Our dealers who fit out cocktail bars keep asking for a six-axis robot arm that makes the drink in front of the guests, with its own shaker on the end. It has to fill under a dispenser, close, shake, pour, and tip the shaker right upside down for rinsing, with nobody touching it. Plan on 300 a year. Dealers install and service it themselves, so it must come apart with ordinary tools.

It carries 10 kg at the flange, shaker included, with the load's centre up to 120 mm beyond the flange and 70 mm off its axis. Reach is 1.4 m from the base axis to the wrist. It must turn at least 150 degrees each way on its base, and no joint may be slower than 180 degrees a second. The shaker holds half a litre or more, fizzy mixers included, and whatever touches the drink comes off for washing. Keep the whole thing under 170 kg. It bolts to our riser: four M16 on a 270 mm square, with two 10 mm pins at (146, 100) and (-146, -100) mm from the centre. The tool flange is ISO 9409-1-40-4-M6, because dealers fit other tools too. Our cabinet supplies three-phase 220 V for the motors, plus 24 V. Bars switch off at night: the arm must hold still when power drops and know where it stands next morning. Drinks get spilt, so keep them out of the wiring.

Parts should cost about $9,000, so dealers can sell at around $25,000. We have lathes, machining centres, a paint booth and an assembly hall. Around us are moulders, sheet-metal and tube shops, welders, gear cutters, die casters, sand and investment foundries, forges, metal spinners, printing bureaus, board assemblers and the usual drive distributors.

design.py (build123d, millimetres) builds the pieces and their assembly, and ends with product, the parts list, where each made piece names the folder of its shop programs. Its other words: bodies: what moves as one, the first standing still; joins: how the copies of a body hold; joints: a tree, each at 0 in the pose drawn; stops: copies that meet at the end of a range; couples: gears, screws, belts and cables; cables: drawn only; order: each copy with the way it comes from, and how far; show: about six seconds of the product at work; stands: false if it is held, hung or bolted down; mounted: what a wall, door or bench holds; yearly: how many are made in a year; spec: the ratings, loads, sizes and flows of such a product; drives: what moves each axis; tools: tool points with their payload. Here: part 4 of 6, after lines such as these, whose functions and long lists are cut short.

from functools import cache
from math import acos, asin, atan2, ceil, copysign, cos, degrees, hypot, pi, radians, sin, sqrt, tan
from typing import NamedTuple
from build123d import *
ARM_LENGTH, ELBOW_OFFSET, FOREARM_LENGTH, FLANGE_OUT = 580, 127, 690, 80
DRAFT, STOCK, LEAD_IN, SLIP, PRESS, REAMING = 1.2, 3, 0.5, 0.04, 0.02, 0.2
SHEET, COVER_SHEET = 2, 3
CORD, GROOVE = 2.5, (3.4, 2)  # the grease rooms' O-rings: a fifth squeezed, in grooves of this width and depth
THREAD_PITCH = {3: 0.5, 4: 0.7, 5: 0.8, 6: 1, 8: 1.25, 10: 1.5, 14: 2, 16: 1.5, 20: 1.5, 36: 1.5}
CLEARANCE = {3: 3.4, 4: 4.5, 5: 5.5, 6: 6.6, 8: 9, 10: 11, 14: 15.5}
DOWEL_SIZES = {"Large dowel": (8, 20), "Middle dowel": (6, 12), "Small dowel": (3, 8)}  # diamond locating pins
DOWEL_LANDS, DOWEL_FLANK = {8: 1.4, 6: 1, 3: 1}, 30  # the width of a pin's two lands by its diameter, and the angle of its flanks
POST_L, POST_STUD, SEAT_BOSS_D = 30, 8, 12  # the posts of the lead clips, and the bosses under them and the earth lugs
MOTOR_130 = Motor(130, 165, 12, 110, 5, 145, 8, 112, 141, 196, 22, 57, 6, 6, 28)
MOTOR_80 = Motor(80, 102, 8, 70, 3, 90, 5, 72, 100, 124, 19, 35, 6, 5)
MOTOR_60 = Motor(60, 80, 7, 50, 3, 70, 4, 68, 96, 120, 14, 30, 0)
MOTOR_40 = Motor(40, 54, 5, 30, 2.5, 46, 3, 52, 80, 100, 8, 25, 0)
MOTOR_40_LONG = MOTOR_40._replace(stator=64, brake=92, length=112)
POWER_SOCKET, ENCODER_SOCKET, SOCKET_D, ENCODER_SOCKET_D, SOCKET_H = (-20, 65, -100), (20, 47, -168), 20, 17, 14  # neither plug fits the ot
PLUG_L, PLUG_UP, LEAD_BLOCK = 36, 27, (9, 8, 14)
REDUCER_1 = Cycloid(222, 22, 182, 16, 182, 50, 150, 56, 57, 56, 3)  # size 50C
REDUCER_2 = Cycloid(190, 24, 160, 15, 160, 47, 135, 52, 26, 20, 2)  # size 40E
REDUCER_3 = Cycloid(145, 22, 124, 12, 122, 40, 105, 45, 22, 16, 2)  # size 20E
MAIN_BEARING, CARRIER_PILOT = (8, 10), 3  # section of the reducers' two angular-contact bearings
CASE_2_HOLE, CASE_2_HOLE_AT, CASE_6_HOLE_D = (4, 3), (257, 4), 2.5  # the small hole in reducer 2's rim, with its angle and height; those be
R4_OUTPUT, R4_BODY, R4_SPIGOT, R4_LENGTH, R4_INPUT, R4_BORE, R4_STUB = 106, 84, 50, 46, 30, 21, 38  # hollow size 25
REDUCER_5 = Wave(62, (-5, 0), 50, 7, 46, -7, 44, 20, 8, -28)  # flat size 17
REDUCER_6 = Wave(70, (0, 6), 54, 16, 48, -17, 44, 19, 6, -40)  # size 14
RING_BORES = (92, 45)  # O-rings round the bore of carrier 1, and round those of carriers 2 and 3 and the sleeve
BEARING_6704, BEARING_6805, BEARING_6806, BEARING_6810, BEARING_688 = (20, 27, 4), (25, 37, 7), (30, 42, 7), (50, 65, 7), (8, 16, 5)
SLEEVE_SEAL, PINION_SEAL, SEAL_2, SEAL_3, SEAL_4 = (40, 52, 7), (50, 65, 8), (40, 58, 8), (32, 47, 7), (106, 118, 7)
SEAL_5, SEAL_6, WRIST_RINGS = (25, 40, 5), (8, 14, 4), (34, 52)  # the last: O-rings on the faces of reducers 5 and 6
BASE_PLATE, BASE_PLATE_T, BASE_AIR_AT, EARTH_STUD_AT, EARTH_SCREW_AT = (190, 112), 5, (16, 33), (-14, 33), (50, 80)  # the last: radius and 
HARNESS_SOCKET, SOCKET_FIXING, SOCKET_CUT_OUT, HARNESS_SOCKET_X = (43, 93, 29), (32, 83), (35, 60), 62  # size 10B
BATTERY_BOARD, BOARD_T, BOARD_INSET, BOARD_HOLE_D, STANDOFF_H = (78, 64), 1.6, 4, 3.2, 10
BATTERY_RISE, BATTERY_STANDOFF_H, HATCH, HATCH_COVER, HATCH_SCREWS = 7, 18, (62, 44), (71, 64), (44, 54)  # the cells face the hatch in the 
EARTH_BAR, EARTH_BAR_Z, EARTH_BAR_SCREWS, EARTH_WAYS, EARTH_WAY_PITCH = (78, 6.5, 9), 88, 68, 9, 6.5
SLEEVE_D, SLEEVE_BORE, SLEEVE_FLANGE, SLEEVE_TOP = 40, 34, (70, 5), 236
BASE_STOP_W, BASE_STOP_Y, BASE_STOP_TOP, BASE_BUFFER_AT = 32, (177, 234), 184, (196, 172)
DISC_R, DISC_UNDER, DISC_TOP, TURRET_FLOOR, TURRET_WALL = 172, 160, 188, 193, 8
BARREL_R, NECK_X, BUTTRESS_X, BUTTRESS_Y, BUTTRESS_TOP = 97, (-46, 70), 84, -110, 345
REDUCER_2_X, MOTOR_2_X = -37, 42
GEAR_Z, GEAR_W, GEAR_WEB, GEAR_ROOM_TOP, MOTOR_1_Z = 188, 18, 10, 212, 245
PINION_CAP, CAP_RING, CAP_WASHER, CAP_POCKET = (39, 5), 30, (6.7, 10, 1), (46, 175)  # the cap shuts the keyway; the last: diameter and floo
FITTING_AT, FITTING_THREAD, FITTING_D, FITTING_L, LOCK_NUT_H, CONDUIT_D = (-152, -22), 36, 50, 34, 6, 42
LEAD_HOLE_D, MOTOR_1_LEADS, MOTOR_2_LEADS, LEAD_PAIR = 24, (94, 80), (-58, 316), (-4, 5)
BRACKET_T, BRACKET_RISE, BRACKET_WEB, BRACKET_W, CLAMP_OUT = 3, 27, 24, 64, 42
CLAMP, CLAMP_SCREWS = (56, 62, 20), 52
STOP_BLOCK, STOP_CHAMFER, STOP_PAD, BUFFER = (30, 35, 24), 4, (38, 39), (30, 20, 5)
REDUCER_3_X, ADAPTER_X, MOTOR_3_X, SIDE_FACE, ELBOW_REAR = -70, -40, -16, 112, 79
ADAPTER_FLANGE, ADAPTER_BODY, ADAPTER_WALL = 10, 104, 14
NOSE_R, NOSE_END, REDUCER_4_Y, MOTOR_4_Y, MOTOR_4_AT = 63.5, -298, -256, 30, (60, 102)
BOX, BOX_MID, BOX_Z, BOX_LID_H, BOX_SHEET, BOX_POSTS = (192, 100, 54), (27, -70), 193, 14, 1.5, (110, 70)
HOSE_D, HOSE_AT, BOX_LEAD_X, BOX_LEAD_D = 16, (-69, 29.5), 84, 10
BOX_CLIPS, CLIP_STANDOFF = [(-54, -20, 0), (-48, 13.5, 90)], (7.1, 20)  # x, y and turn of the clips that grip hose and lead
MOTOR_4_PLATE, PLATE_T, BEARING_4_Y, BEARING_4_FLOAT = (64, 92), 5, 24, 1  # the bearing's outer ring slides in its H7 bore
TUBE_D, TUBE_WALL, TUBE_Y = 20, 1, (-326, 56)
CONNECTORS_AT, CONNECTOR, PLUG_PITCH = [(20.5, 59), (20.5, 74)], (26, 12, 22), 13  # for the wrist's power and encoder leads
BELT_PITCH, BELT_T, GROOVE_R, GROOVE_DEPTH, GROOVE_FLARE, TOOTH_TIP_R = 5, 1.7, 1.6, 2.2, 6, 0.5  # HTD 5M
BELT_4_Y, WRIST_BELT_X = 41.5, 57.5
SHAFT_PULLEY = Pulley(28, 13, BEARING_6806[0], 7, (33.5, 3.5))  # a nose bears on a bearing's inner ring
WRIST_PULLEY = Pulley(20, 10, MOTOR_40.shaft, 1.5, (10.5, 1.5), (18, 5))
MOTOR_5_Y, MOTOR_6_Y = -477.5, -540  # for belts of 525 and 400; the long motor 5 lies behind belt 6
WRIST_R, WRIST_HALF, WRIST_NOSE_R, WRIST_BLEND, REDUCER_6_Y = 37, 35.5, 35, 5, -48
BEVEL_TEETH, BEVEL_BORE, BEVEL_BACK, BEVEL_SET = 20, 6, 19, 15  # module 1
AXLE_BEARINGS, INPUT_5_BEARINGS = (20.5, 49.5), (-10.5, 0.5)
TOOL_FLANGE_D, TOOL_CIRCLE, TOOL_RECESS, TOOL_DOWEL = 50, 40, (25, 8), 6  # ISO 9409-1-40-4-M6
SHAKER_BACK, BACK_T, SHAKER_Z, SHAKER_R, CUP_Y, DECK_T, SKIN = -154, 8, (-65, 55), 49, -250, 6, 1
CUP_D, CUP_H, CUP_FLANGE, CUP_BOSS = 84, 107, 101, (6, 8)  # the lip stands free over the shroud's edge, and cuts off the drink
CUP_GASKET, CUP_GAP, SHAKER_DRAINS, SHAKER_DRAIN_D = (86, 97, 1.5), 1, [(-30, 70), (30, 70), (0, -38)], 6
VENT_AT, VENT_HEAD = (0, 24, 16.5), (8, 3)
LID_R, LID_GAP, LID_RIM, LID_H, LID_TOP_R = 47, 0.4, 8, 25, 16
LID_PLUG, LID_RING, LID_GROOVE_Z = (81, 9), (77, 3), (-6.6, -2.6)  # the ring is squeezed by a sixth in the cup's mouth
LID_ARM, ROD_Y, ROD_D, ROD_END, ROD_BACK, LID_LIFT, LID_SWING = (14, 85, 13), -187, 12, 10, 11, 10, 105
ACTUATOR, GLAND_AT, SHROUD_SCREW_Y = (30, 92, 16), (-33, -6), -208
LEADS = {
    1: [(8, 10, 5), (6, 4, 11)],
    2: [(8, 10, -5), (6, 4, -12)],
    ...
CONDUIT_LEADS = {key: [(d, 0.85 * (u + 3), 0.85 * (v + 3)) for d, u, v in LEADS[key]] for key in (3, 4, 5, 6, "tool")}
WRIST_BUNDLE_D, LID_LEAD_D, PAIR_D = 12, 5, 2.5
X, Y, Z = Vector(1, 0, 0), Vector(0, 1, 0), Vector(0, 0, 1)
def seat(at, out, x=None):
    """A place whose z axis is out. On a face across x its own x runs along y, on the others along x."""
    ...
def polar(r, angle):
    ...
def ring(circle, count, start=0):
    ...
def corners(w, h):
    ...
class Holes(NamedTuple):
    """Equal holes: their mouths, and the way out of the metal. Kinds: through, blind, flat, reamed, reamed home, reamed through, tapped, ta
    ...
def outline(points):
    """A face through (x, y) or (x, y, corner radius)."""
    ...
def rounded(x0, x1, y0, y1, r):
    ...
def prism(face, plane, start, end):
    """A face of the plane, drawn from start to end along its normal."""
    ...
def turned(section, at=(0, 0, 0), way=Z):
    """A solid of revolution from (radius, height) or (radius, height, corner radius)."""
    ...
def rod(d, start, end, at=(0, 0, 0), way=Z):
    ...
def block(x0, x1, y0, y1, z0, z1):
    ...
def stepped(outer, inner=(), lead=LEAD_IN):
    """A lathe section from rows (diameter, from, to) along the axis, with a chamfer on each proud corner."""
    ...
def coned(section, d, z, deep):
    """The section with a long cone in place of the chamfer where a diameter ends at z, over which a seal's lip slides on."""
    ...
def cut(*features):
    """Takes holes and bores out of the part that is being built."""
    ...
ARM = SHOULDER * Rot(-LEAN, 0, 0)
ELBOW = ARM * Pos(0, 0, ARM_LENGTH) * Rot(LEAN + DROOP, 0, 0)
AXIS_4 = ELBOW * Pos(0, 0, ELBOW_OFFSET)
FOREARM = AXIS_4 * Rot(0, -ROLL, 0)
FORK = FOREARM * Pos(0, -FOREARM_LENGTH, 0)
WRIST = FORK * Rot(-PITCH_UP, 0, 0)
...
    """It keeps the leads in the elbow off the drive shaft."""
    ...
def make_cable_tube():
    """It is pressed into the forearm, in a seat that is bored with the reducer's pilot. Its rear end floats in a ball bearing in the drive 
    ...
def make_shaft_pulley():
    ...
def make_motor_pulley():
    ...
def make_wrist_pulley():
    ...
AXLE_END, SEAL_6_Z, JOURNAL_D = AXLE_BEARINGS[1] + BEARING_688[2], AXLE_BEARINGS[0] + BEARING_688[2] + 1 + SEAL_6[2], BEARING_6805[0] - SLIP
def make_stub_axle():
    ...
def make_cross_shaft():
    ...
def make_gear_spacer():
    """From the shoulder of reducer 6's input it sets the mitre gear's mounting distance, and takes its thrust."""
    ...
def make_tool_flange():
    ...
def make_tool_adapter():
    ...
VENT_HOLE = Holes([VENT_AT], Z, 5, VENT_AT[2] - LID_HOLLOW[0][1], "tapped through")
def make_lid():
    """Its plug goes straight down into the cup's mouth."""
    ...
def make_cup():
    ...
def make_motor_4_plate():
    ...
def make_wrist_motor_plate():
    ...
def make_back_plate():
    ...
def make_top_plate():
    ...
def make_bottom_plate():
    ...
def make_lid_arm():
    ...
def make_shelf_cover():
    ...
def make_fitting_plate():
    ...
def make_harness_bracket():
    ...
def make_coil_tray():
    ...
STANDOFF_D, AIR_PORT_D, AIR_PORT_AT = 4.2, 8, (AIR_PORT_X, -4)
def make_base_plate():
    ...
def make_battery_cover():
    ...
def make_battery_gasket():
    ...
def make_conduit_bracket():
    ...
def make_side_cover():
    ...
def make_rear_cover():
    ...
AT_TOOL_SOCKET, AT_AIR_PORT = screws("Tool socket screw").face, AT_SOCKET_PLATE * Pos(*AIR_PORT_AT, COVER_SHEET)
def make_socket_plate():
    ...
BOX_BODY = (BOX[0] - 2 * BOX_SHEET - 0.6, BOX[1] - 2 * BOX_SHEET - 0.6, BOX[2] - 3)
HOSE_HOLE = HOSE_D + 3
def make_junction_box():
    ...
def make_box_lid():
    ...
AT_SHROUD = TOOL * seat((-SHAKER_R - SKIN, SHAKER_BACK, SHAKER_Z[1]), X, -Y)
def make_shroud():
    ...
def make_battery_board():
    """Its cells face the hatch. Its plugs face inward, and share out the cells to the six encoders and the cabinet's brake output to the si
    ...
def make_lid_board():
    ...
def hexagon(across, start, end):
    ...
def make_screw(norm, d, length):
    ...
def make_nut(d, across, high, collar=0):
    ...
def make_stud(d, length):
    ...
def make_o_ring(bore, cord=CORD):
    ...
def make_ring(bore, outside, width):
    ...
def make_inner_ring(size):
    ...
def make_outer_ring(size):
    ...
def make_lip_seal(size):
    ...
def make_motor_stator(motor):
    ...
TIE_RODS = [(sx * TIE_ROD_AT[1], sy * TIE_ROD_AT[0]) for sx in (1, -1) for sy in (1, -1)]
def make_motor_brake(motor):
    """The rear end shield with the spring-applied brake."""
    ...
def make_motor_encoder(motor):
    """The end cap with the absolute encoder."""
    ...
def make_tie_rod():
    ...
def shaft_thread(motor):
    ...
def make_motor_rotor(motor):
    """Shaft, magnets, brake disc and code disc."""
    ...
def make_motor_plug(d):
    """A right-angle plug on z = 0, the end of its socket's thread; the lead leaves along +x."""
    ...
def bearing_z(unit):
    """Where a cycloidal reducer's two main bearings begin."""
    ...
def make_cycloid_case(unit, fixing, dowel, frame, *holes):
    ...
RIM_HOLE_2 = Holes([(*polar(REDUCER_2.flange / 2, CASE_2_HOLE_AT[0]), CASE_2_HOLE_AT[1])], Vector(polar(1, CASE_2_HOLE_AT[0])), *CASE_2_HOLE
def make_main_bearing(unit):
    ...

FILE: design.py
def make_cycloid_carrier(unit, fixing, dowel, frame):
    """Output flange, cycloidal discs and hold flange, with the spur gears on its crankshafts."""
    rear, front = bearing_z(unit)
    back, seat_d, wide, whole = 2 - unit.spigot_h, unit.carrier - 2 * MAIN_BEARING[0], MAIN_BEARING[1], unit.carrier - SLIP
    outer = [(whole, back, rear - 0.05), (seat_d, rear - 0.05, rear + wide + 0.5), (unit.carrier - 6.4, rear + wide + 0.5, front - 0.5), (seat_d, front - 0.5, front + wide + 0.05), (whole, front + wide + 0.05, unit.reach)]
    gear = (unit.carrier - unit.pinion) / 2 - 2
    with BuildPart() as carrier:
        add(turned(stepped(outer, [(unit.bore, back, unit.reach)], 0.4)))
        add([rod(gear, back - 6, back + 1, (*p, 0)) for p in ring(unit.pinion + gear + 0.6, unit.cranks)])
        cut(fixing.tapped(frame), dowel.slip(frame))
    return carrier.part


def make_input_gear(unit, motor, seal, gap, fixing):
    """The reducer's input gear, keyed on the motor's shaft; gap: from the reducer's seat to the motor's flange."""
    start, hub_end, floor = motor.pilot_h + (1 if motor.shoulder else 0.5) - gap, -unit.spigot_h - 5, motor.shaft_l - gap
    with BuildPart() as gear:
        outer = [(seal[0], start, hub_end), (unit.pinion, hub_end, floor + fixing.grip)]
        add(turned(coned(stepped(outer, [(motor.shaft, start, floor), (CLEARANCE[fixing.d], floor, floor + fixing.grip)]), seal[0], start, 1.5)))
        add(block(0, key_top(motor) + 0.3, -motor.key / 2, motor.key / 2, start, floor), mode=Mode.SUBTRACT)
    return gear.part


def make_sun_shaft():
    """Reducer 1's hollow input, with the flange for the centre gear."""
    top, seat_z, web = DISC_UNDER - GEAR_ROOM_TOP - BEARING_6810[2], DISC_UNDER - GEAR_ROOM_TOP, DISC_UNDER - GEAR_Z
    outer = [(BEARING_6810[0], top, seat_z), (54, seat_z, web - GEAR_W), (REDUCER_1.pinion - SLIP, web - GEAR_W, web), (84, web, web + 7), (REDUCER_1.pinion, web + 7, 10), (REDUCER_1.bore - 0.1, 10, 30)]
    with BuildPart() as sun:
        add(turned(stepped(outer, [(SLEEVE_D + 2, top, 30)], 0.4)))
        cut(screws("Gear screw").tapped(AT_REDUCER_1, 7))
    return sun.part


R4_RING = 20
R4_HOLES = [screws("Reducer 4 screw").clear(AT_REDUCER_4), screws("Reducer 4 screw").counterbore(AT_REDUCER_4, 6)]


def make_reducer_4_body():
    outer = [(R4_SPIGOT - SLIP, -6, 0), (R4_BODY, 0, 26), (R4_BODY - 4, 26, 34), (R4_BODY, 34, 41)]
    with BuildPart() as body:
        add(turned(stepped(outer, [(R4_INPUT + 0.1, -6, 8), (56, 8, 26), (R4_INPUT + 0.1, 26, 41)], 0.4)))
        cut(*R4_HOLES)
    return body.part


def make_reducer_4_output():
    inner = [(R4_BODY + 0.1, R4_RING, 26.05), (R4_BODY - 3.9, 26.05, 33.95), (R4_BODY + 0.1, 33.95, 41.5), (R4_INPUT + 0.1, 41.5, R4_LENGTH)]
    with BuildPart() as output:
        add(turned(stepped([(R4_OUTPUT - SLIP, R4_RING, R4_LENGTH)], inner, 0.4)))
        cut(screws("Forearm screw").tapped(AT_OUTPUT_4), screws("Reducer 4 screw").holes(AT_OUTPUT_4, R4_LENGTH, 10, 5, "through"), DOWELS["output 4"].slip(AT_OUTPUT_4), ZERO_HOLES["4 guide"])
    return output.part


def make_reducer_4_input():
    outer = [(R4_INPUT - 0.02, -R4_STUB, -7), (R4_INPUT, -7, 8.1), (55.5, 8.1, 25.9), (R4_INPUT, 25.9, R4_LENGTH - 1)]
    with BuildPart() as shaft:
        add(turned(stepped(outer, [(R4_BORE, -R4_STUB, R4_LENGTH - 1)], 0.4)))
        add(flat(R4_INPUT, -R4_STUB, -20), mode=Mode.SUBTRACT)
    return shaft.part

def make_wave_case(unit, fixing, frame):
    z0, z1 = unit.flange_z
    outer = [(unit.rear - SLIP, unit.rear_z, z0), (unit.flange, z0, z1), (unit.front - SLIP, z1, unit.front_z)]
    inner = [(BEARING_688[0] + 0.1, unit.rear_z, unit.rear_z + 2), (unit.output - 2, unit.rear_z + 2, unit.front_z - 3), (unit.output - 6, unit.front_z - 3, unit.front_z)]
    with BuildPart() as case:
        add(turned(stepped(outer, inner, 0.3)))
        if unit is REDUCER_5:
            start = INPUT_5_BEARINGS[0]
            add(rod(26, start - 1, unit.rear_z))
            add([rod(BEARING_688[1], start, unit.rear_z + 2), rod(14, start - 1, start)], mode=Mode.SUBTRACT)
        else:
            cut(Holes([(*p, z1) for p in ring(2 * hypot(*fixing.points[0]), len(fixing.points))], Z, CASE_6_HOLE_D, z1 - z0))
        cut(fixing.clear(frame))
    return case.part


def make_wave_output(unit, fixing, dowel, frame):
    """The flexspline's cup and its output flange."""
    cup, floor = unit.rear_z + 2.5, unit.front_z - 4
    outer = [(unit.output - 2.1, cup, unit.front_z - 3.05), (unit.output - 6.1, unit.front_z - 3.05, unit.front_z + 0.1), (unit.output - SLIP, unit.front_z + 0.1, unit.reach)]
    with BuildPart() as output:
        add(turned(stepped(outer, [(unit.output - 5, cup, floor - 3), (0, floor - 3, unit.reach)], 0.3)))
        if unit is REDUCER_5:
            end = INPUT_5_BEARINGS[1] + BEARING_688[2]
            add([rod(BEARING_688[1], floor - 3, end), rod(14, end, end + 1)], mode=Mode.SUBTRACT)
        cut(fixing.tapped(frame), dowel.slip(frame))
    return output.part


def make_wave_input(unit):
    """The wave generator on its shaft. That of reducer 5 has a ball bearing on each side, which take the belt's pull."""
    journal, (back, front) = BEARING_688[0], (unit.rear_z + 2.1, unit.rear_z + 6.9)
    start, end = (INPUT_5_BEARINGS[0], INPUT_5_BEARINGS[1] + BEARING_688[2]) if unit is REDUCER_5 else (unit.rear_z - 0.5, front + 1)
    with BuildPart() as shaft:
        add(turned(stepped([(unit.shaft - 0.02, unit.shaft_z, start), (journal, start, back), (unit.output - 5.1, back, front), (journal, front, end)], lead=0.2)))
        add(flat(unit.shaft, unit.shaft_z, unit.shaft_z + 13), mode=Mode.SUBTRACT)
    return shaft.part


def make_bevel_gear():
    """A mitre gear with its apex at the origin; its teeth stand a quarter pitch off its set screw."""
    pitch, step = BEVEL_TEETH / 2, 360 / BEVEL_TEETH
    flank = [(pitch - 1.7, 0.3 * step), (pitch, 0.225 * step), (pitch + 1.4, 0.07 * step)]
    teeth = [polar(r, (k + 0.25) * step + s * a) for k in range(BEVEL_TEETH) for s in (-1, 1) for r, a in flank[::-s]]
    with BuildPart() as gear:
        loft([Pos(0, 0, pitch * f) * outline([(x * f, y * f) for x, y in teeth]) for f in (0.75, 1)], ruled=True)
        add(rod(16, pitch, BEVEL_BACK))
        add(rod(BEVEL_BORE, 0, BEVEL_BACK), mode=Mode.SUBTRACT)
        cut(screws("Bevel set screw").tapped(AT_CROSS_BEVEL, 6))
    return gear.part


def make_belt(pulley, centres):
    """A toothed belt's back, on pulleys at the origin and along +x."""
    r = pulley_d(pulley) / 2
    with BuildPart() as belt:
        with BuildSketch(Plane.XY.offset(0.5)):
            with Locations((centres / 2, 0)):
                SlotCenterToCenter(centres, 2 * (r + BELT_T))
                SlotCenterToCenter(centres, 2 * r + 0.02, mode=Mode.SUBTRACT)
        extrude(amount=pulley.width - 1)
    return belt.part


POWER_PINS = [(4, [(x, y) for x in (-8, 0, 8) for y in (-21, -5, 11)]), (1.6, [(x, y) for x in (-9, -3, 3, 9) for y in (-13, 3, 19)])]
SIGNAL_PINS = [(1.6, [(x, y) for x in range(-10, 11, 4) for y in range(-21, 22, 7)])]
INSERT_DEPTH = 15


def make_harness_socket(pins):
    """A heavy-duty connector's panel housing with its insert."""
    w, long, high = HARNESS_SOCKET
    with BuildPart() as socket:
        add([prism(rounded(-w / 2, w / 2, -long / 2, long / 2, 4), Plane.XY, 0, SOCKET_FLANGE), prism(rounded(-20, 20, -35, 35, 5), Plane.XY, SOCKET_FLANGE, high), block(-16.5, 16.5, -28.5, 28.5, -INSERT_DEPTH, 0)])
        add(prism(rounded(-17, 17, -29, 29, 2), Plane.XY, high - 12, high), mode=Mode.SUBTRACT)
        add([rod(d, high - 12, high - 3, (*p, 0)) for d, points in pins for p in points])
        add([rod(5, 18, 26, (0, y, 12), X * side) for side in (1, -1) for y in (-22, 22)])
        cut(screws("Socket screw").clear(screws("Socket screw").face))
    return socket.part


LUG_END = (14, 0, 2)


def make_earth_lug():
    """A crimped ring terminal; its wire leaves along +x."""
    with BuildPart() as lug:
        add([rod(10, 0, LUG_T), block(0, 8, -1.5, 1.5, 0, LUG_T), rod(4, -7, 0, LUG_END, X)])
        add(rod(5.3, 0, LUG_T), mode=Mode.SUBTRACT)
    return lug.part


EARTH_WAYS_X = [(k - (EARTH_WAYS - 1) / 2) * EARTH_WAY_PITCH for k in range(EARTH_WAYS)]


def make_earth_bar():
    """One screw clamps each wire: the socket's earth, six motors, the base and its plate."""
    _, wide, high = EARTH_BAR
    with BuildPart() as bar:
        Box(*EARTH_BAR, align=(Align.CENTER, Align.CENTER, Align.MIN))
        add([rod(5.5, high, high + 2.5, (x, 0, 0)) for x in EARTH_WAYS_X])
        add([rod(4.2, -wide, wide, (x, 0, high / 2), Y) for x in EARTH_WAYS_X], mode=Mode.SUBTRACT)
        cut(screws("Earth bar screw").clear(AT_EARTH_BAR))
    return bar.part


CONNECTOR_X, CONNECTOR_Z = -7.5 - CONNECTOR[0] / 2, (2 - CONNECTOR[2], 10)


def make_connector():
    """A twin receptacle with an ear for one screw, and its two plugs. These are as slim as those on the motors, and pass the tube of axis 4 one after the other."""
    (w, h, _), (wide, high, _), ear = CONNECTOR, LEAD_BLOCK, screws("Connector screw").grip
    with BuildPart() as pair:
        add([block(CONNECTOR_X - w / 2, CONNECTOR_X + w / 2, -h / 2, h / 2, CONNECTOR_Z[0], ear), block(CONNECTOR_X, 5, -5, 5, 0, ear)])
        with BuildSketch(Plane.XY.offset(ear)):
            with Locations((CONNECTOR_X - PLUG_PITCH / 2, 0), (CONNECTOR_X + PLUG_PITCH / 2, 0)):
                Rectangle(wide, high)
        extrude(amount=CONNECTOR_Z[1] - ear)
        cut(screws("Connector screw").clear(AT_CONNECTORS[0]))
    return pair.part


def make_fitting():
    """A conduit fitting: its thread points to -z."""
    r, bore = FITTING_D / 2, FITTING_THREAD / 2 - 3
    outside = [(FITTING_THREAD / 2, -15), (FITTING_THREAD / 2, 0), (r - 1, 0), (r - 1, 7), (r, 8), (r, 20), (r - 1.2, 21), (r - 1.2, 26), (r - 0.4, 27), (r - 0.4, FITTING_L, 1)]
    with BuildPart() as fitting:
        add(turned([*outside, (CONDUIT_D / 2 + 0.2, FITTING_L), (CONDUIT_D / 2 + 0.2, 10), (bore, 10), (bore, -15)]))
    return fitting.part


def make_clamp_half():
    """The conduit slides in its clamps, so that the arch at the elbow lends the shoulder its slack."""
    high, wide, long = CLAMP
    with BuildPart() as half:
        add(block(-long / 2, long / 2, -wide / 2, wide / 2, 0, high / 2))
        fillet(half.edges().filter_by(Axis.Z), 2)
        add(rod(CONDUIT_D + 1, -long, long, (0, 0, high / 2), X), mode=Mode.SUBTRACT)
        at = [(*p, 0) for p in screws("Clamp screw").points]
        cut(Holes(at, -Z, CLEARANCE[4], high / 2), Holes(at, -Z, 8, high - screws("Clamp screw").grip, "flat"))
    return half.part


def make_grease_nipple(d):
    """DIN 71412 A: its thread is 1 shorter than wide."""
    with BuildPart() as nipple:
        add(turned([(0, 1 - d), (d / 2 - 0.5, 1 - d), (d / 2, 1.5 - d), (d / 2, 0.5), (2.4, 3.5), (2.4, 5), (3.2, 6.5, 1), (2, 9), (0, 9)]))
        add(hexagon(d + 1, 0.5, 3.5))
    return nipple.part


def make_grommet(hole, wall, leads=()):
    """Open, or with a hole that grips each of a motor's two leads."""
    r, bore = hole / 2, 0 if leads else hole / 2 - 1.5
    with BuildPart() as grommet:
        add(turned([(bore, -1.5), (r + 2, -1.5), (r + 2, 0), (r, 0), (r, wall), (r + 2, wall), (r + 2, wall + 1.5), (bore, wall + 1.5)]))
        for (d, _, _), y in zip(leads, LEAD_PAIR):
            add(rod(d, -1.5, wall + 1.5, (0, y, 0)), mode=Mode.SUBTRACT)
    return grommet.part


CLAMP_Z = (-3, 14)


def make_cable_clamp(hole, leads):
    """A split, ribbed rubber plug that grips each lead."""
    low, high = CLAMP_Z
    with BuildPart() as clamp:
        add([rod(hole + 4, low, 0), rod(hole, 0, high), *(rod(hole + 0.8, z, z + 1.5) for z in (0.8, 3.2))])
        add([rod(d, low, high, (u, v, 0)) for pair in leads.values() for d, u, v in pair], mode=Mode.SUBTRACT)
    return clamp.part


def make_edge_bush(bore, rim):
    r = bore / 2
    with BuildPart() as bush:
        add(turned([(r - 1, -8), (r - 0.2, -8), (r + 0.3, -5), (r, -5), (r, 0), (rim / 2, 0), (rim / 2, 2), (r - 1, 2, 1.5)]))
    return bush.part


SPACER_L = BOX[2] - BOX_SHEET


def make_spacer(length, stud):
    with BuildPart() as spacer:
        add([hexagon(7, 0, length), rod(4, -stud, 0)])
        add(rod(4, length - 10, length), mode=Mode.SUBTRACT)
    return spacer.part


TOOL_SOCKET_H, TOOL_PLUG_L = 13, 22


def make_tool_socket():
    with BuildPart() as socket:
        add([prism(rounded(-14, 14, -14, 14, 3), Plane.XY, 0, 2), rod(18.6, -10, 0), rod(SOCKET_D, 2, TOOL_SOCKET_H)])
        cut(screws("Tool socket screw").clear(AT_TOOL_SOCKET))
    return socket.part


def make_tool_plug():
    with BuildPart() as plug:
        add(turned([(SOCKET_D / 2, -7), (11.5, -7), (11.5, 8), (9.5, 10), (9.5, TOOL_PLUG_L), (0, TOOL_PLUG_L), (0, 0), (SOCKET_D / 2, 0)]))
    return plug.part


AIR_PORT_L = 12


def make_air_port():
    with BuildPart() as port:
        add([rod(6.4, -AIR_PORT_L, 2 - AIR_PORT_L), rod(AIR_PORT_D, 2 - AIR_PORT_L, 0), hexagon(12, 0, 6), rod(10, 6, 16)])
        add(rod(4, -AIR_PORT_L, 16), mode=Mode.SUBTRACT)
    return port.part


def clip_eye(d):
    """The middle of a P-clip's eye, from its screw."""
    return Vector(-d / 2 - 7, 0, d / 2 + 1.5)


def make_clip(d, screw, play=0):
    """A P-clip, along y."""
    with BuildPart() as clip:
        add([block(clip_eye(d).X, 6, -5, 5, 0, 1.5), rod(d + 3, -5, 5, clip_eye(d), Y)])
        add(rod(d + play, -5, 5, clip_eye(d), Y), mode=Mode.SUBTRACT)
        cut(Holes([(0, 0, 1.5)], Z, CLEARANCE[screw], 1.5))
    return clip.part


GLAND_L = 30


def make_hose_gland():
    with BuildPart() as gland:
        add([rod(20, -9, 0), hexagon(24, 0, 5), turned([(0, 5), (12, 5), (12, GLAND_L, 3), (0, GLAND_L)])])
        add([rod(HOSE_D + 0.4, 6, GLAND_L), rod(13, -9, 6)], mode=Mode.SUBTRACT)
    return gland.part


ROD_TOP, CARRIAGE_W, CARRIAGE_Z = DECK_T + CUP_GAP + SKIN + LID_GAP + LID_H, 18, (-50, -20)
ACTUATOR_SOCKET, ACTUATOR_PLUG_END = (8, 7), (15, 0, -GLAND_AT[0] - ACTUATOR[0] / 2)  # M8, IEC 61076-2-104
ON_ACTUATOR = seat((-ACTUATOR[0] / 2, 0, GLAND_AT[1] - SHAKER_Z[1] + DECK_T), -X)


def make_actuator_body():
    side, long, pilot = ACTUATOR
    with BuildPart() as body:
        add([prism(rounded(-side / 2, side / 2, -side / 2, side / 2, 3), Plane.XY, -long, 0), rod(pilot - 0.1, 0, DECK_T), ON_ACTUATOR * rod(ACTUATOR_SOCKET[0], 0, ACTUATOR_SOCKET[1])])
        add([rod(ROD_D + 0.1, CARRIAGE_Z[1], DECK_T), prism(outline(corners(CARRIAGE_W + 0.1, CARRIAGE_W + 0.1)), Plane.XY, CARRIAGE_Z[0], CARRIAGE_Z[1] + LID_LIFT)], mode=Mode.SUBTRACT)
        cut(screws("Actuator screw").tapped(AT_ACTUATOR))
    return body.part


def make_actuator_carriage():
    low, high = CARRIAGE_Z
    with BuildPart() as carriage:
        add(prism(outline(corners(CARRIAGE_W, CARRIAGE_W)), Plane.XY, low, high))
        add([rod(ROD_D + 0.1, low + 4, high), rod(ROD_D + 3.1, low + 3.95, low + 10.05)], mode=Mode.SUBTRACT)
    return carriage.part


def make_actuator_rod():
    """The flat for the set screw ends short of the tip, so that the arm can't come off."""
    with BuildPart() as part:
        add([rod(ROD_D + 3, CARRIAGE_Z[0] + 4, CARRIAGE_Z[0] + 10), rod(ROD_D, CARRIAGE_Z[0] + 10, ROD_TOP - 6), hexagon(13, ROD_TOP - 6, ROD_TOP), rod(ROD_END - 0.02, ROD_TOP, ROD_TOP + LID_ARM[2] - 1)])
        add(block(-ROD_END, ROD_END, flat_at(ROD_END), ROD_END, ROD_TOP + 3, ROD_TOP + LID_ARM[2] - 3), mode=Mode.SUBTRACT)
    return part.part


def make_actuator_plug():
    (d, length), (out, _, up) = ACTUATOR_SOCKET, ACTUATOR_PLUG_END
    with BuildPart() as plug:
        add([rod(d + 2, 1, up + 5), rod(d, 0, out, (0, 0, up), X)])
        add(rod(d, 0, length), mode=Mode.SUBTRACT)
    return plug.part


def make_cup_boss():
    d, length = CUP_BOSS
    with BuildPart() as boss:
        add([rod(d, -length, 0), rod(d + 1.5, -length, 0.8 - length)])
        add(rod(screws("Cup screw").d, 1 - length, 0), mode=Mode.SUBTRACT)
    return boss.part


def make_lid_vent():
    d, high = VENT_HEAD
    with BuildPart() as vent:
        add([rod(VENT_HOLE.d, -5, 0), rod(d, 0, high)])
        add([hexagon(3, 1, high), rod(2, -5, 0)], mode=Mode.SUBTRACT)
    return vent.part


@cache
def make_dowel(d, length):
    """A diamond pin: a round shank over a relieved head. The head's two lands look along y and clock the joint; along x it leaves the centring to the pilot."""
    head, land, slope = d - SLIP, DOWEL_LANDS[d], tan(radians(DOWEL_FLANK))
    tip = (sqrt(head**2 - land**2) + land / slope) / 2
    with BuildPart() as dowel:
        add(turned(stepped([(head, 0, length / 2), (d, length / 2, length)], lead=d / 10)))
        with BuildSketch():
            Circle(d)
            Polygon((tip * slope, 0), (0, tip), (-tip * slope, 0), (0, -tip), align=None, mode=Mode.SUBTRACT)
        extrude(amount=length / 2, mode=Mode.SUBTRACT)
    return dowel.part


# ================================================================ the assembly
MOTORS = [MOTOR_130, MOTOR_130, MOTOR_80, MOTOR_60, MOTOR_40_LONG, MOTOR_40]
AT_MOTORS = [AT_MOTOR_1, AT_MOTOR_2, AT_MOTOR_3, AT_MOTOR_4, AT_MOTOR_5, AT_MOTOR_6]
AT_ROTOR_1 = AT_MOTOR_1 * Rot(0, 0, -90)
PLUG_SEAT = POWER_SOCKET[1] + SOCKET_H
AT_PLUGS = [at * seat((x, PLUG_SEAT, z), Y, way) for at, way in ((AT_MOTOR_1, Z), (AT_MOTOR_2, -X)) for x, _, z in (POWER_SOCKET, ENCODER_SOCKET)]
AT_TOOL_PLUG = AT_TOOL_SOCKET * Pos(0, 0, TOOL_SOCKET_H)
AT_BASE_AIR = AT_BASE_PLATE * Pos(*BASE_AIR_AT, BASE_PLATE_T)
AT_AIR_NUTS = [AT_BASE_AIR * FLIP * Pos(0, 0, BASE_PLATE_T), AT_AIR_PORT * FLIP * Pos(0, 0, COVER_SHEET)]
AT_EARTH_STUD = AT_BASE_PLATE * Pos(*EARTH_STUD_AT, 0) * Rot(0, 180, 0)
AT_LUGS = [AT_EARTH_STUD, *AT_EARTH_SEATS]
AT_GLAND = AT_BACK_PLATE * Pos(*GLAND_AT, 0) * FLIP
AT_WRIST_BEARING = AT_AXLE * Pos(0, 0, WRIST_HALF - WRIST_BORES[0].steps[1][1])
AT_ACTUATOR_PLUG = AT_ACTUATOR * ON_ACTUATOR
AT_CONDUIT_PLUGS = [at * Pos(0, 0, -15) for at in (AT_TURRET_FITTING, AT_ELBOW_FITTING)]
AT_WALL_GROMMET = seat((BUTTRESS_X, *MOTOR_2_LEADS), -X)
BUFFERED = [(0, -1), (1, -1), (2, -1), (2, 1)]  # stop block, and its side
AT_BUFFERS = [
    *(AT_STOPS[k] * seat((side * STOP_BLOCK[0] / 2, 0, BUFFER[1] / 2), X * side) for k, side in BUFFERED),
    *(Pos(side * BASE_STOP_W / 2, BASE_BUFFER_AT[0], STOP_ROOT.origin.Z) * Rot(0, -side * DRAFT, 0) * seat((0, 0, BASE_BUFFER_AT[1] - STOP_ROOT.origin.Z), X * side) for side in (1, -1)),
]
AT_GROMMETS = [AT_SHELF * Pos(*MOTOR_1_LEADS, 0), AT_BOX * Pos(BOX_LEAD_X, 0, 0), AT_BOX * seat((HOSE_AT[0], -BOX_BODY[1] / 2, HOSE_AT[1]), Y)]
BELT_4_CENTRES = hypot(MOTOR_4_AT[0], ELBOW_OFFSET - MOTOR_4_AT[1])
AT_BELT_4 = ELBOW * seat((0, BELT_4_Y, ELBOW_OFFSET), Y, Vector(MOTOR_4_AT[0], 0, MOTOR_4_AT[1] - ELBOW_OFFSET))
AT_WRIST_BELTS = [FORK * seat((side * WRIST_BELT_X, 0, 0), X * side) for side in (1, -1)]
SPIGOT_RINGS = {name: bore - 2 * GROOVE[1] for name, bore in (("Spigot ring 1", REDUCER_1.spigot), ("Spigot ring 2", REDUCER_2.spigot), ("Spigot ring 3", REDUCER_3.spigot), ("Adapter ring", ADAPTER_BODY))}


def screwed(role):
    """Every screw of a role, in its place."""
    return [at * make_screw(s.norm, s.d, s.length) for s in SCREWS[role] for at in s.places()]


def dowelled(name):
    return [dowel.place() * make_dowel(*DOWEL_SIZES[name]) for dowel in DOWELS.values() if dowel.name == name]


if __name__ == "__main__":
    assembly = Compound(
        children=[
            Location() * make_base(),  # Base
            AT_SLEEVE * make_cable_sleeve(),  # Cable sleeve
            *[AT_SLEEVE * at * make_edge_bush(SLEEVE_BORE, SLEEVE_D - 3) for at in (Pos(0, 0, SLEEVE_L), FLIP * Pos(0, 0, SLEEVE_FLANGE[1]))],  # Sleeve bush
            AT_HARNESS_BRACKET * make_harness_bracket(),  # Harness bracket
            AT_CABLE_CLAMP * make_cable_clamp(SLEEVE_BORE, LEADS),  # Cable clamp
            AT_TRAY * make_coil_tray(),  # Coil tray
            AT_EARTH_BAR * make_earth_bar(),  # Earth bar
            GREASE_1.face * make_grease_nipple(GREASE_1.d),  # Base nipple
            AT_BASE_PLATE * make_base_plate(),  # Base plate
            screws("Socket screw", 0).face * make_harness_socket(POWER_PINS),  # Power socket
            screws("Socket screw", 1).face * make_harness_socket(SIGNAL_PINS),  # Signal socket
            AT_EARTH_STUD * Pos(0, 0, -BASE_PLATE_T) * make_stud(5, 12),  # Earth stud
            *[at * make_earth_lug() for at in AT_LUGS],  # Earth lug
            AT_EARTH_STUD * Pos(0, 0, LUG_T) * make_nut(5, 8, 4.7, 1.5),  # Earth nut
            AT_BATTERY_BOARD * make_battery_board(),  # Battery board
            *[AT_BATTERY_BOARD * Pos(*p, -BATTERY_STANDOFF_H) * make_ring(3, STANDOFF_D, BATTERY_STANDOFF_H) for p in screws("Board screw", 0).points],  # Battery standoff
            AT_HATCH * make_battery_gasket(),  # Battery gasket
            AT_BATTERY_COVER * make_battery_cover(),  # Battery cover
            *[AT_LID_BOARD * Pos(*p, -STANDOFF_H) * make_ring(3, STANDOFF_D, STANDOFF_H) for p in screws("Board screw", 1).points],  # Standoff
            *[at * make_air_port() for at in (AT_BASE_AIR, AT_AIR_PORT)],  # Air port
            *[at * make_nut(AIR_PORT_D, 13, 4) for at in AT_AIR_NUTS],  # Air port nut
            DECK_GROOVES[0].ring_place() * make_o_ring(RING_BORES[0]),  # Deck ring
            *[at * groove.ring_place() * make_o_ring(RING_BORES[1]) for at, groove in zip((Location(), ARM, ARM), DECK_GROOVES[1:] + ARM_GROOVES)],  # Small ring

            AT_REDUCER_1 * Pos(0, 0, -REDUCER_1.spigot_h / 2) * make_o_ring(SPIGOT_RINGS["Spigot ring 1"]),  # Spigot ring 1
            AT_REDUCER_2 * Pos(0, 0, -REDUCER_2.spigot_h / 2) * make_o_ring(SPIGOT_RINGS["Spigot ring 2"]),  # Spigot ring 2
            AT_REDUCER_3 * Pos(0, 0, -REDUCER_3.spigot_h / 2) * make_o_ring(SPIGOT_RINGS["Spigot ring 3"]),  # Spigot ring 3
            AT_ADAPTER * Pos(0, 0, -ADAPTER_WALL / 2) * make_o_ring(SPIGOT_RINGS["Adapter ring"]),  # Adapter ring
            AT_REDUCER_1 * make_cycloid_case(REDUCER_1, screws("Reducer 1 screw"), DOWELS["case 1"], AT_REDUCER_1),  # Reducer 1 case
            AT_REDUCER_1 * make_cycloid_carrier(REDUCER_1, screws("Base screw"), DOWELS["carrier 1"], AT_REDUCER_1),  # Reducer 1 carrier
            *[AT_REDUCER_1 * Pos(0, 0, z) * make_main_bearing(REDUCER_1) for z in bearing_z(REDUCER_1)],  # Reducer 1 bearing
            AT_REDUCER_1 * make_sun_shaft(),  # Reducer 1 input
            AT_GEAR * make_centre_gear(),  # Centre gear
            AT_PINION * make_pinion(),  # Pinion
            AT_PINION_CAP * make_pinion_cap(),  # Pinion cap
            AT_PINION_CAP * CAP_GROOVE.ring_place() * make_o_ring(CAP_RING),  # Cap ring
            AT_PINION_CAP * Pos(0, 0, PINION_CAP[1]) * make_ring(*CAP_WASHER),  # Cap washer
            Location() * make_turret(),  # Turret
            Pos(0, 0, GEAR_ROOM_TOP) * make_inner_ring(BEARING_6810),  # Gear bearing inner
            Pos(0, 0, GEAR_ROOM_TOP) * make_outer_ring(BEARING_6810),  # Gear bearing outer
            Pos(0, 0, TURRET_SEAL.at[2] + TURRET_SEAL.steps[0][1]) * FLIP * make_lip_seal(SLEEVE_SEAL),  # Sleeve seal
            AT_MOTOR_1 * Pos(0, 0, MOTOR_1_BORE.steps[1][1] - PINION_SEAL[2]) * make_lip_seal(PINION_SEAL),  # Pinion seal
            PIN_THREAD.face * make_stop_pin(),  # Stop pin
            AT_SHELF * make_shelf_cover(),  # Shelf cover
            AT_RAMP * Pos(0, 0, SHEET) * make_fitting_plate(),  # Fitting plate
            AT_GROMMETS[0] * make_grommet(LEAD_HOLE_D, SHEET, LEADS[1]),  # Lead grommet
            AT_WALL_GROMMET * make_grommet(LEAD_HOLE_D, TURRET_WALL, LEADS[2]),  # Wall grommet
            *[at * make_fitting() for at in (AT_TURRET_FITTING, AT_ELBOW_FITTING)],  # Conduit fitting
            *[at * make_cable_clamp(FITTING_THREAD - 6, CONDUIT_LEADS) for at in AT_CONDUIT_PLUGS],  # Conduit plug
            AT_TURRET_FITTING * Pos(0, 0, -2 * SHEET - LOCK_NUT_H) * make_nut(FITTING_THREAD, 48, LOCK_NUT_H),  # Lock nut
            *[s.face * make_grease_nipple(s.d) for s in GREASE_2 + GREASE_3],  # Grease nipple
            *[at * make_motor_stator(MOTOR_130) for at in AT_MOTORS[:2]],  # Large motor stator
            *[at * make_motor_brake(MOTOR_130) for at in AT_MOTORS[:2]],  # Large motor brake
            *[at * make_motor_encoder(MOTOR_130) for at in AT_MOTORS[:2]],  # Large motor encoder
            *[at * make_motor_rotor(MOTOR_130) for at in (AT_ROTOR_1, AT_MOTOR_2)],  # Large motor rotor
            *[at * Pos(*p, -MOTOR_130.flange) * make_tie_rod() for at in AT_MOTORS[:2] for p in TIE_RODS],  # Large motor tie rod
            *[at * make_motor_plug(SOCKET_D) for at in AT_PLUGS[0::2]],  # Motor plug
            *[at * make_motor_plug(ENCODER_SOCKET_D) for at in AT_PLUGS[1::2]],  # Encoder plug
            AT_MOTOR_2 * Pos(0, 0, MOTOR_2_BORE.steps[1][1] - SEAL_2[2]) * make_lip_seal(SEAL_2),  # Seal 2
            AT_REDUCER_2 * make_cycloid_case(REDUCER_2, screws("Reducer 2 screw"), DOWELS["case 2"], AT_REDUCER_2, ZERO_2.clear(AT_REDUCER_2), RIM_HOLE_2),  # Reducer 2 case
            AT_CARRIER_2 * make_cycloid_carrier(REDUCER_2, screws("Shoulder screw"), DOWELS["carrier 2"], AT_CARRIER_2),  # Reducer 2 carrier
            *[AT_REDUCER_2 * Pos(0, 0, z) * make_main_bearing(REDUCER_2) for z in bearing_z(REDUCER_2)],  # Reducer 2 bearing
            AT_MOTOR_2 * Pos(0, 0, MOTOR_2_X - REDUCER_2_X) * make_input_gear(REDUCER_2, MOTOR_130, SEAL_2, MOTOR_2_X - REDUCER_2_X, screws("Input 2 screw")),  # Reducer 2 input
            ARM * make_lower_arm(),  # Lower arm
            *[at * make_stop_block() for at in AT_STOPS],  # Stop block
            *[at * make_stop_buffer() for at in AT_BUFFERS],  # Stop buffer
            *[at * FLIP * make_shoulder_washer() for at in screws("Shoulder screw").places()],  # Shoulder washer
            *[at * FLIP * make_elbow_washer() for at in screws("Elbow screw").places()],  # Elbow washer
            *[at * make_conduit_bracket() for at in AT_BRACKETS],  # Conduit bracket
            *[at * half * make_clamp_half() for at in AT_CLAMPS for half in (Location(), Pos(0, 0, CLAMP[0]) * FLIP)],  # Clamp half
            *[s.face * Pos(*p, -BRACKET_T) * FLIP * make_nut(4, 7, 3.2, 1.8) for s in SCREWS["Clamp screw"] for p in s.points],  # Clamp nut
            ELBOW * make_elbow_housing(),  # Elbow housing
            AT_ADAPTER * make_motor_adapter(),  # Motor adapter
            AT_ADAPTER * Pos(0, 0, SEAL_3_Z) * make_lip_seal(SEAL_3),  # Seal 3
            AT_REDUCER_3 * make_cycloid_case(REDUCER_3, screws("Reducer 3 screw"), DOWELS["case 3"], AT_REDUCER_3, ZERO_3.clear(AT_REDUCER_3)),  # Reducer 3 case
            AT_CARRIER_3 * make_cycloid_carrier(REDUCER_3, screws("Elbow screw"), DOWELS["carrier 3"], AT_CARRIER_3),  # Reducer 3 carrier
            *[AT_REDUCER_3 * Pos(0, 0, z) * make_main_bearing(REDUCER_3) for z in bearing_z(REDUCER_3)],  # Reducer 3 bearing
            AT_MOTOR_3 * Pos(0, 0, MOTOR_3_X - REDUCER_3_X) * make_input_gear(REDUCER_3, MOTOR_80, SEAL_3, MOTOR_3_X - REDUCER_3_X, screws("Input 3 screw")),  # Reducer 3 input
            AT_MOTOR_3 * make_motor_stator(MOTOR_80),  # Motor 3 stator
            AT_MOTOR_3 * make_motor_brake(MOTOR_80),  # Motor 3 brake
            AT_MOTOR_3 * make_motor_encoder(MOTOR_80),  # Motor 3 encoder
            AT_MOTOR_3 * make_motor_rotor(MOTOR_80),  # Motor 3 rotor
            AT_REDUCER_4 * make_reducer_4_body(),  # Reducer 4 case
            AT_OUTPUT_4 * make_reducer_4_output(),  # Reducer 4 output
            AT_INPUT_4 * make_reducer_4_input(),  # Reducer 4 input
            AXIS_4 * seat((0, NOSE_END, 0), Y) * make_lip_seal(SEAL_4),  # Seal 4
            AT_SHAFT_4 * make_drive_shaft(),  # Drive shaft
            AT_SHAFT_4 * Pos(0, 0, TUBE_BEARING_Y) * make_inner_ring(BEARING_6704),  # Tube bearing inner
            AT_SHAFT_4 * Pos(0, 0, TUBE_BEARING_Y) * make_outer_ring(BEARING_6704),  # Tube bearing outer
            AT_SHAFT_4 * make_shaft_guard(),  # Shaft guard
            AT_SHAFT_4 * Pos(0, 0, BEARING_4_Y) * make_inner_ring(BEARING_6806),  # Shaft bearing inner
            AT_SHAFT_4 * Pos(0, 0, BEARING_4_Y) * make_outer_ring(BEARING_6806),  # Shaft bearing outer
            AT_PULLEYS_4[0] * make_shaft_pulley(),  # Shaft pulley
            AT_PULLEYS_4[1] * make_motor_pulley(),  # Motor pulley
            AT_BELT_4 * make_belt(SHAFT_PULLEY, BELT_4_CENTRES),  # Belt 4
            AT_MOTOR_4 * make_motor_4_plate(),  # Motor 4 plate
            AT_MOTOR_4 * make_motor_stator(MOTOR_60),  # Motor 4 stator
            AT_MOTOR_4 * make_motor_brake(MOTOR_60),  # Motor 4 brake
            AT_MOTOR_4 * make_motor_encoder(MOTOR_60),  # Motor 4 encoder
            AT_MOTOR_4 * make_motor_rotor(MOTOR_60),  # Motor 4 rotor
            AT_CONNECTORS[0] * make_connector(),  # Wrist connector
            AT_CONNECTORS[1] * make_connector(),  # Encoder connector
            *[at * make_spacer(POST_L, POST_STUD) for at in AT_POSTS],  # Clip post
            *[at * make_clip(WRIST_BUNDLE_D, 4) for at in AT_LEAD_CLIPS],  # Lead clip
            AT_SIDE_COVER * make_side_cover(),  # Side cover
            AT_REAR_COVER * make_rear_cover(),  # Rear cover
            AT_SOCKET_PLATE * make_socket_plate(),  # Socket plate
            AT_TOOL_SOCKET * make_tool_socket(),  # Tool socket
            AT_TOOL_PLUG * make_tool_plug(),  # Tool plug
            AT_BOX * make_junction_box(),  # Junction box
            AT_BOX * Pos(0, 0, BOX[2] + BOX_SHEET) * FLIP * make_box_lid(),  # Box lid
            *[at * make_spacer(SPACER_L, BOX_FEET.length) for at in BOX_FEET.places()],  # Spacer
            AT_LID_BOARD * make_lid_board(),  # Lid board
            AT_GROMMETS[1] * make_grommet(BOX_LEAD_D, BOX_SHEET),  # Box grommet
            AT_GROMMETS[2] * make_grommet(HOSE_HOLE, BOX_SHEET),  # Hose grommet
            *[at * Pos(0, 0, -CLIP_STANDOFF[1]) * make_ring(4, *CLIP_STANDOFF) for at in AT_BOX_CLIPS],  # Clip standoff
            AT_BOX_CLIPS[0] * make_clip(HOSE_D, 4),  # Hose anchor
            AT_BOX_CLIPS[1] * make_clip(LID_LEAD_D, 4),  # Lid lead clip
            FOREARM * make_forearm(),  # Forearm
            FOREARM * seat((0, 0, 0), Y) * make_cable_tube(),  # Cable tube
            FOREARM * seat((0, TUBE_Y[1], 0), Y) * make_edge_bush(TUBE_D - 2 * TUBE_WALL, TUBE_D - 0.4),  # Tube bush
            *[at * make_belt_cover() for at in AT_COVERS],  # Belt cover
            AT_CLIP * make_clip(HOSE_D, 5, 0.4),  # Hose clip
            *[at * make_wrist_motor_plate() for at in AT_MOTORS[4:]],  # Wrist motor plate
            AT_MOTOR_5 * make_motor_stator(MOTOR_40_LONG),  # Motor 5 stator
            AT_MOTOR_5 * make_motor_brake(MOTOR_40_LONG),  # Motor 5 brake
            AT_MOTOR_5 * make_motor_encoder(MOTOR_40_LONG),  # Motor 5 encoder
            AT_MOTOR_5 * make_motor_rotor(MOTOR_40_LONG),  # Motor 5 rotor
            AT_MOTOR_6 * make_motor_stator(MOTOR_40),  # Wrist motor stator
            AT_MOTOR_6 * make_motor_brake(MOTOR_40),  # Wrist motor brake
            AT_MOTOR_6 * make_motor_encoder(MOTOR_40),  # Wrist motor encoder
            AT_MOTOR_6 * make_motor_rotor(MOTOR_40),  # Wrist motor rotor
            *[at * make_wrist_pulley() for at in AT_WRIST_PULLEYS],  # Wrist pulley
            AT_WRIST_BELTS[0] * make_belt(WRIST_PULLEY, FOREARM_LENGTH + MOTOR_5_Y),  # Belt 5
            AT_WRIST_BELTS[1] * make_belt(WRIST_PULLEY, FOREARM_LENGTH + MOTOR_6_Y),  # Belt 6
            AT_REDUCER_5 * make_wave_case(REDUCER_5, screws("Cheek screw"), AT_REDUCER_5),  # Reducer 5 case
            AT_OUTPUT_5 * make_wave_output(REDUCER_5, screws("Wrist screw"), DOWELS["output 5"], AT_OUTPUT_5),  # Reducer 5 output
            AT_INPUT_5 * make_wave_input(REDUCER_5),  # Reducer 5 input
            *[AT_REDUCER_5 * Pos(0, 0, z) * make_inner_ring(BEARING_688) for z in INPUT_5_BEARINGS],  # Reducer 5 bearing inner
            *[AT_REDUCER_5 * Pos(0, 0, z) * make_outer_ring(BEARING_688) for z in INPUT_5_BEARINGS],  # Reducer 5 bearing outer
            AT_AXLE * make_stub_axle(),  # Stub axle
            AT_AXLE * Pos(0, 0, SEAL_6_Z) * FLIP * make_lip_seal(SEAL_6),  # Seal 6
            AT_CROSS_BEVEL * make_cross_shaft(),  # Cross shaft
            *[AT_AXLE * Pos(0, 0, z) * make_inner_ring(BEARING_688) for z in AXLE_BEARINGS],  # Small bearing inner
            *[AT_AXLE * Pos(0, 0, z) * make_outer_ring(BEARING_688) for z in AXLE_BEARINGS],  # Small bearing outer
            WRIST * make_wrist_body(),  # Wrist body
            AT_WRIST_BEARING * make_inner_ring(BEARING_6805),  # Thin bearing inner
            AT_WRIST_BEARING * make_outer_ring(BEARING_6805),  # Thin bearing outer
            WRIST * seat((0.5 - WRIST_HALF, 0, 0), X) * make_lip_seal(SEAL_5),  # Seal 5
            WRIST * WRIST_GROOVES[0].ring_place() * make_o_ring(WRIST_RINGS[0]),  # Face ring 5
            WRIST * WRIST_GROOVES[1].ring_place() * make_o_ring(WRIST_RINGS[1]),  # Face ring 6
            *[at * make_bevel_gear() for at in (AT_CROSS_BEVEL, AT_INPUT_BEVEL)],  # Mitre gear
            AT_INPUT_BEVEL * make_gear_spacer(),  # Gear spacer
            AT_REDUCER_6 * make_wave_case(REDUCER_6, screws("Reducer 6 screw"), AT_REDUCER_6),  # Reducer 6 case

            AT_OUTPUT_6 * make_wave_output(REDUCER_6, screws("Flange screw"), DOWELS["output 6"], AT_OUTPUT_6),  # Reducer 6 output
            AT_REDUCER_6 * make_wave_input(REDUCER_6),  # Reducer 6 input
            AT_TOOL * make_tool_flange(),  # Tool flange
            AT_TOOL * Pos(0, TOOL_CIRCLE / 2, -5) * Rot(0, 0, 90) * make_dowel(TOOL_DOWEL, 12),  # Dowel
            *[dowel for dowel in dowelled("Large dowel")],  # Large dowel
            *[dowel for dowel in dowelled("Middle dowel")],  # Middle dowel
            *[dowel for dowel in dowelled("Small dowel")],  # Small dowel
            AT_TOOL * make_tool_adapter(),  # Tool adapter
            AT_BACK_PLATE * make_back_plate(),  # Back plate
            AT_GLAND * make_hose_gland(),  # Hose gland
            AT_TOP_PLATE * make_top_plate(),  # Top plate
            AT_BOTTOM_PLATE * make_bottom_plate(),  # Bottom plate
            AT_SHROUD * make_shroud(),  # Shroud
            AT_TOP_PLATE * Pos(0, 0, DECK_T + CUP_GAP - CUP_H) * make_cup(),  # Cup
            screws("Cup screw").face * make_cup_boss(),  # Cup boss
            AT_TOP_PLATE * Pos(0, 0, DECK_T) * make_ring(*CUP_GASKET),  # Cup gasket
            AT_ACTUATOR * make_actuator_body(),  # Lid actuator
            AT_ACTUATOR * make_actuator_carriage(),  # Lid actuator carriage
            AT_ACTUATOR * make_actuator_rod(),  # Lid actuator rod
            AT_ACTUATOR_PLUG * make_actuator_plug(),  # Actuator plug
            AT_LID_ARM * make_lid_arm(),  # Lid arm
            AT_LID * make_lid(),  # Lid
            AT_LID * Pos(0, 0, sum(LID_GROOVE_Z) / 2) * make_o_ring(*LID_RING),  # Lid ring
            AT_LID * Pos(VENT_AT) * make_lid_vent(),  # Lid vent
            *[screw for screw in screwed("Base screw")],  # Base screw
            *[screw for screw in screwed("Sleeve screw")],  # Sleeve screw
            *[screw for screw in screwed("Harness screw")],  # Harness screw
            *[screw for screw in screwed("Tray screw, thread lock")],  # Tray screw, thread lock
            *[screw for screw in screwed("Earth screw")],  # Earth screw
            *[screw for screw in screwed("Earth bar screw")],  # Earth bar screw
            *[screw for screw in screwed("Base plate screw")],  # Base plate screw
            *[screw for screw in screwed("Battery cover screw")],  # Battery cover screw
            *[screw for screw in screwed("Socket screw")],  # Socket screw
            *[screw for screw in screwed("Board screw")],  # Board screw
            *[screw for screw in screwed("Reducer 1 screw")],  # Reducer 1 screw
            *[screw for screw in screwed("Gear screw")],  # Gear screw
            *[screw for screw in screwed("Pinion screw")],  # Pinion screw
            *[screw for screw in screwed("Large motor screw")],  # Large motor screw
            *[screw for screw in screwed("Shelf screw")],  # Shelf screw
            *[screw for screw in screwed("Reducer 2 screw")],  # Reducer 2 screw
            *[screw for screw in screwed("Input 2 screw")],  # Input 2 screw
            *[screw for screw in screwed("Shoulder screw")],  # Shoulder screw
            *[screw for screw in screwed("Elbow screw")],  # Elbow screw
            *[screw for screw in screwed("Stop screw")],  # Stop screw
            *[screw for screw in screwed("Bracket screw")],  # Bracket screw
            *[screw for screw in screwed("Clamp screw")],  # Clamp screw
            *[screw for screw in screwed("Adapter screw")],  # Adapter screw
            *[screw for screw in screwed("Reducer 3 screw")],  # Reducer 3 screw
            *[screw for screw in screwed("Motor 3 screw")],  # Motor 3 screw
            *[screw for screw in screwed("Input 3 screw")],  # Input 3 screw
            *[screw for screw in screwed("Reducer 4 screw")],  # Reducer 4 screw
            *[screw for screw in screwed("Shaft set screw")],  # Shaft set screw
            *[screw for screw in screwed("Motor 4 screw")],  # Motor 4 screw
            *[screw for screw in screwed("Motor plate screw")],  # Motor plate screw
            *[screw for screw in screwed("Pulley set screw")],  # Pulley set screw
            *[screw for screw in screwed("Wrist set screw")],  # Wrist set screw
            *[screw for screw in screwed("Access plug")],  # Access plug
            *[screw for screw in screwed("Connector screw")],  # Connector screw
            *[screw for screw in screwed("Lead clip screw")],  # Lead clip screw
            *[screw for screw in screwed("Elbow cover screw")],  # Elbow cover screw
            *[screw for screw in screwed("Tool socket screw")],  # Tool socket screw
            *[screw for screw in screwed("Box screw")],  # Box screw
            *[screw for screw in screwed("Forearm screw")],  # Forearm screw
            *[screw for screw in screwed("Zero plug")],  # Zero plug
            *[screw for screw in screwed("Wrist motor screw")],  # Wrist motor screw
            *[screw for screw in screwed("Cheek screw")],  # Cheek screw
            *[screw for screw in screwed("Wrist screw")],  # Wrist screw
            *[screw for screw in screwed("Grease plug")],  # Grease plug
            *[screw for screw in screwed("Reducer 6 screw")],  # Reducer 6 screw
            *[screw for screw in screwed("Bevel set screw")],  # Bevel set screw
            *[screw for screw in screwed("Cover screw")],  # Cover screw
            *[screw for screw in screwed("Clip screw")],  # Clip screw
            *[screw for screw in screwed("Flange screw")],  # Flange screw
            *[screw for screw in screwed("Tool screw")],  # Tool screw
            *[screw for screw in screwed("Back plate screw")],  # Back plate screw
            *[screw for screw in screwed("Frame screw")],  # Frame screw
            *[screw for screw in screwed("Shroud screw")],  # Shroud screw
            *[screw for screw in screwed("Actuator screw")],  # Actuator screw
            *[screw for screw in screwed("Cup screw")],  # Cup screw
            *[screw for screw in screwed("Lid screw")],  # Lid screw
            *[screw for screw in screwed("Rod set screw")],  # Rod set screw
        ]
    )


# ================================================================ the product
def n(piece, *numbers):
    """Copies by their numbers."""
    return [f"{piece}-{k}" for k in numbers or (1,)]


def each(*pieces):
    return [f"{piece}-1" for piece in pieces]


def s(role, *groups):
    """The screws of a role, or of some of its groups."""
    starts = [sum(len(g.points) for g in SCREWS[role][:k]) for k in range(len(SCREWS[role]))]
    return [f"{role}-{starts[k] + i + 1}" for k in groups or range(len(starts)) for i in range(len(SCREWS[role][k].points))]


def dowels(*keys):
    """The copies of the dowels that clock these parts."""
    return [f"{DOWELS[key].name}-{[k for k in DOWELS if DOWELS[k].name == DOWELS[key].name].index(key) + 1}" for key in keys]


def at(frame, point=(0, 0, 0)):
    return [round(v, 4) for v in (frame * Pos(point)).position]


def way(frame, direction=Z, length=1):
    return [round(v, 7) for v in (frame * Pos(Vector(direction).normalized() * length)).position - frame.position]


def made(name, material, finish, **more):
    return {name: {"folder": name.lower().replace(" ", "_"), "material": material, "finish": finish, **more}}


def bought(name, what, finish, material, grams, threads=(), **more):
    return {name: {"bought": what, "finish": finish, "material": material, "grams": grams, **({"threads": list(threads)} if threads else {}), **more}}


def thread(male, d, pitch, start, end):
    return {"male": male, "d": d, "pitch": pitch, "from": list(start), "to": list(end)}


def socket_thread(socket, d):
    x, _, z = socket
    return thread(True, d, 1, (x, PLUG_SEAT, z), (x, PLUG_SEAT - 9, z))


def servo(name, motor, what, grams):
    large = motor is MOTOR_130
    return {
        **bought(f"{name} stator", what, BLACK, "aluminium", grams[0], [socket_thread(POWER_SOCKET, SOCKET_D)] if large else ()),
        **bought(f"{name} brake", what, BLACK, "steel", grams[1]),
        **bought(f"{name} encoder", what, BLACK, "aluminium", grams[2], [socket_thread(ENCODER_SOCKET, ENCODER_SOCKET_D)] if large else ()),
        **bought(f"{name} rotor", what, "steel", "steel", grams[3], shaft_thread(motor).threads() if motor.key else ()),
    }


def reducer(name, what, finish, grams, output, tapped, input_threads=()):
    parts = {
        **bought(f"{name} case", what, finish, "steel", grams[0]),
        **bought(f"{name} {output}", what, finish, "steel", grams[1], tapped.threads()),
        **bought(f"{name} input", what, "steel", "steel", grams[2], input_threads),
    }
    return {**parts, **(bought(f"{name} bearing", what, "steel", "steel", grams[3]) if output == "carrier" else {})}


def seal(name, size, grams, rubber="NBR"):
    return bought(name, "radial shaft seal DIN 3760 {} x {} x {}, {}".format(*size, rubber), "black rubber", f"rubber {rubber}", grams)


def ball_bearing(name, what, grams):
    return {**bought(f"{name} bearing inner", what, "steel", "steel", grams[0]), **bought(f"{name} bearing outer", what, "steel", "steel", grams[1])}


def spacer(name, length, stud, grams):
    return bought(name, f"hexagon spacer M4 x {length:g} male-female", "brass", "brass", grams, [thread(True, 4, 0.7, (0, 0, 0), (0, 0, -stud)), thread(False, 4, 0.7, (0, 0, length), (0, 0, length - 10))])


def diamond_pin(name, size, grams):
    return bought(name, "diamond locating pin {} x {}, shank m6, head {:g}, hardened and ground".format(*size, size[0] - SLIP), "steel", "steel", grams)


def nipple(name, d, grams):
    return bought(name, f"grease nipple DIN 71412 M{d}", WHITE, "steel", grams, [thread(True, d, THREAD_PITCH[d], (0, 0, 0), (0, 0, 1 - d))])


def servo_name(frame, watts, torque, top_speed):
    return f"AC servo motor {frame} frame {watts} W 220 V {torque} Nm 3000 rpm, {top_speed} rpm at most, with 24 V brake, thermal protector and absolute encoder"


WHITE, BLACK, STEEL, ALU, STAINLESS = "#e9e6dc paint", "#0c0c0e paint", "steel C45", "aluminium 6061-T6", "stainless steel 304"
IRON, CAST_ALU, MILD, GEAR_STEEL = "ductile iron", "aluminium A356", "steel DC01", "case-hardening steel 16MnCr5"
PAINTED_SCREWS = ["Reducer 2 screw", "Reducer 3 screw", "Shoulder screw", "Elbow screw", "Forearm screw", "Zero plug", "Stop screw", "Shelf screw", "Elbow cover screw"]
BRIGHT_SCREWS = [
    "Bracket screw", "Shroud screw", "Frame screw", "Box screw", "Clip screw", "Lid screw", "Tool screw", "Base plate screw", "Back plate screw", "Actuator screw", "Rod set screw", "Earth screw",
    "Cover screw", "Cup screw", "Battery cover screw", "Earth bar screw",
]
LARGE_MOTOR = servo_name(130, 1800, 5.7, 4500)
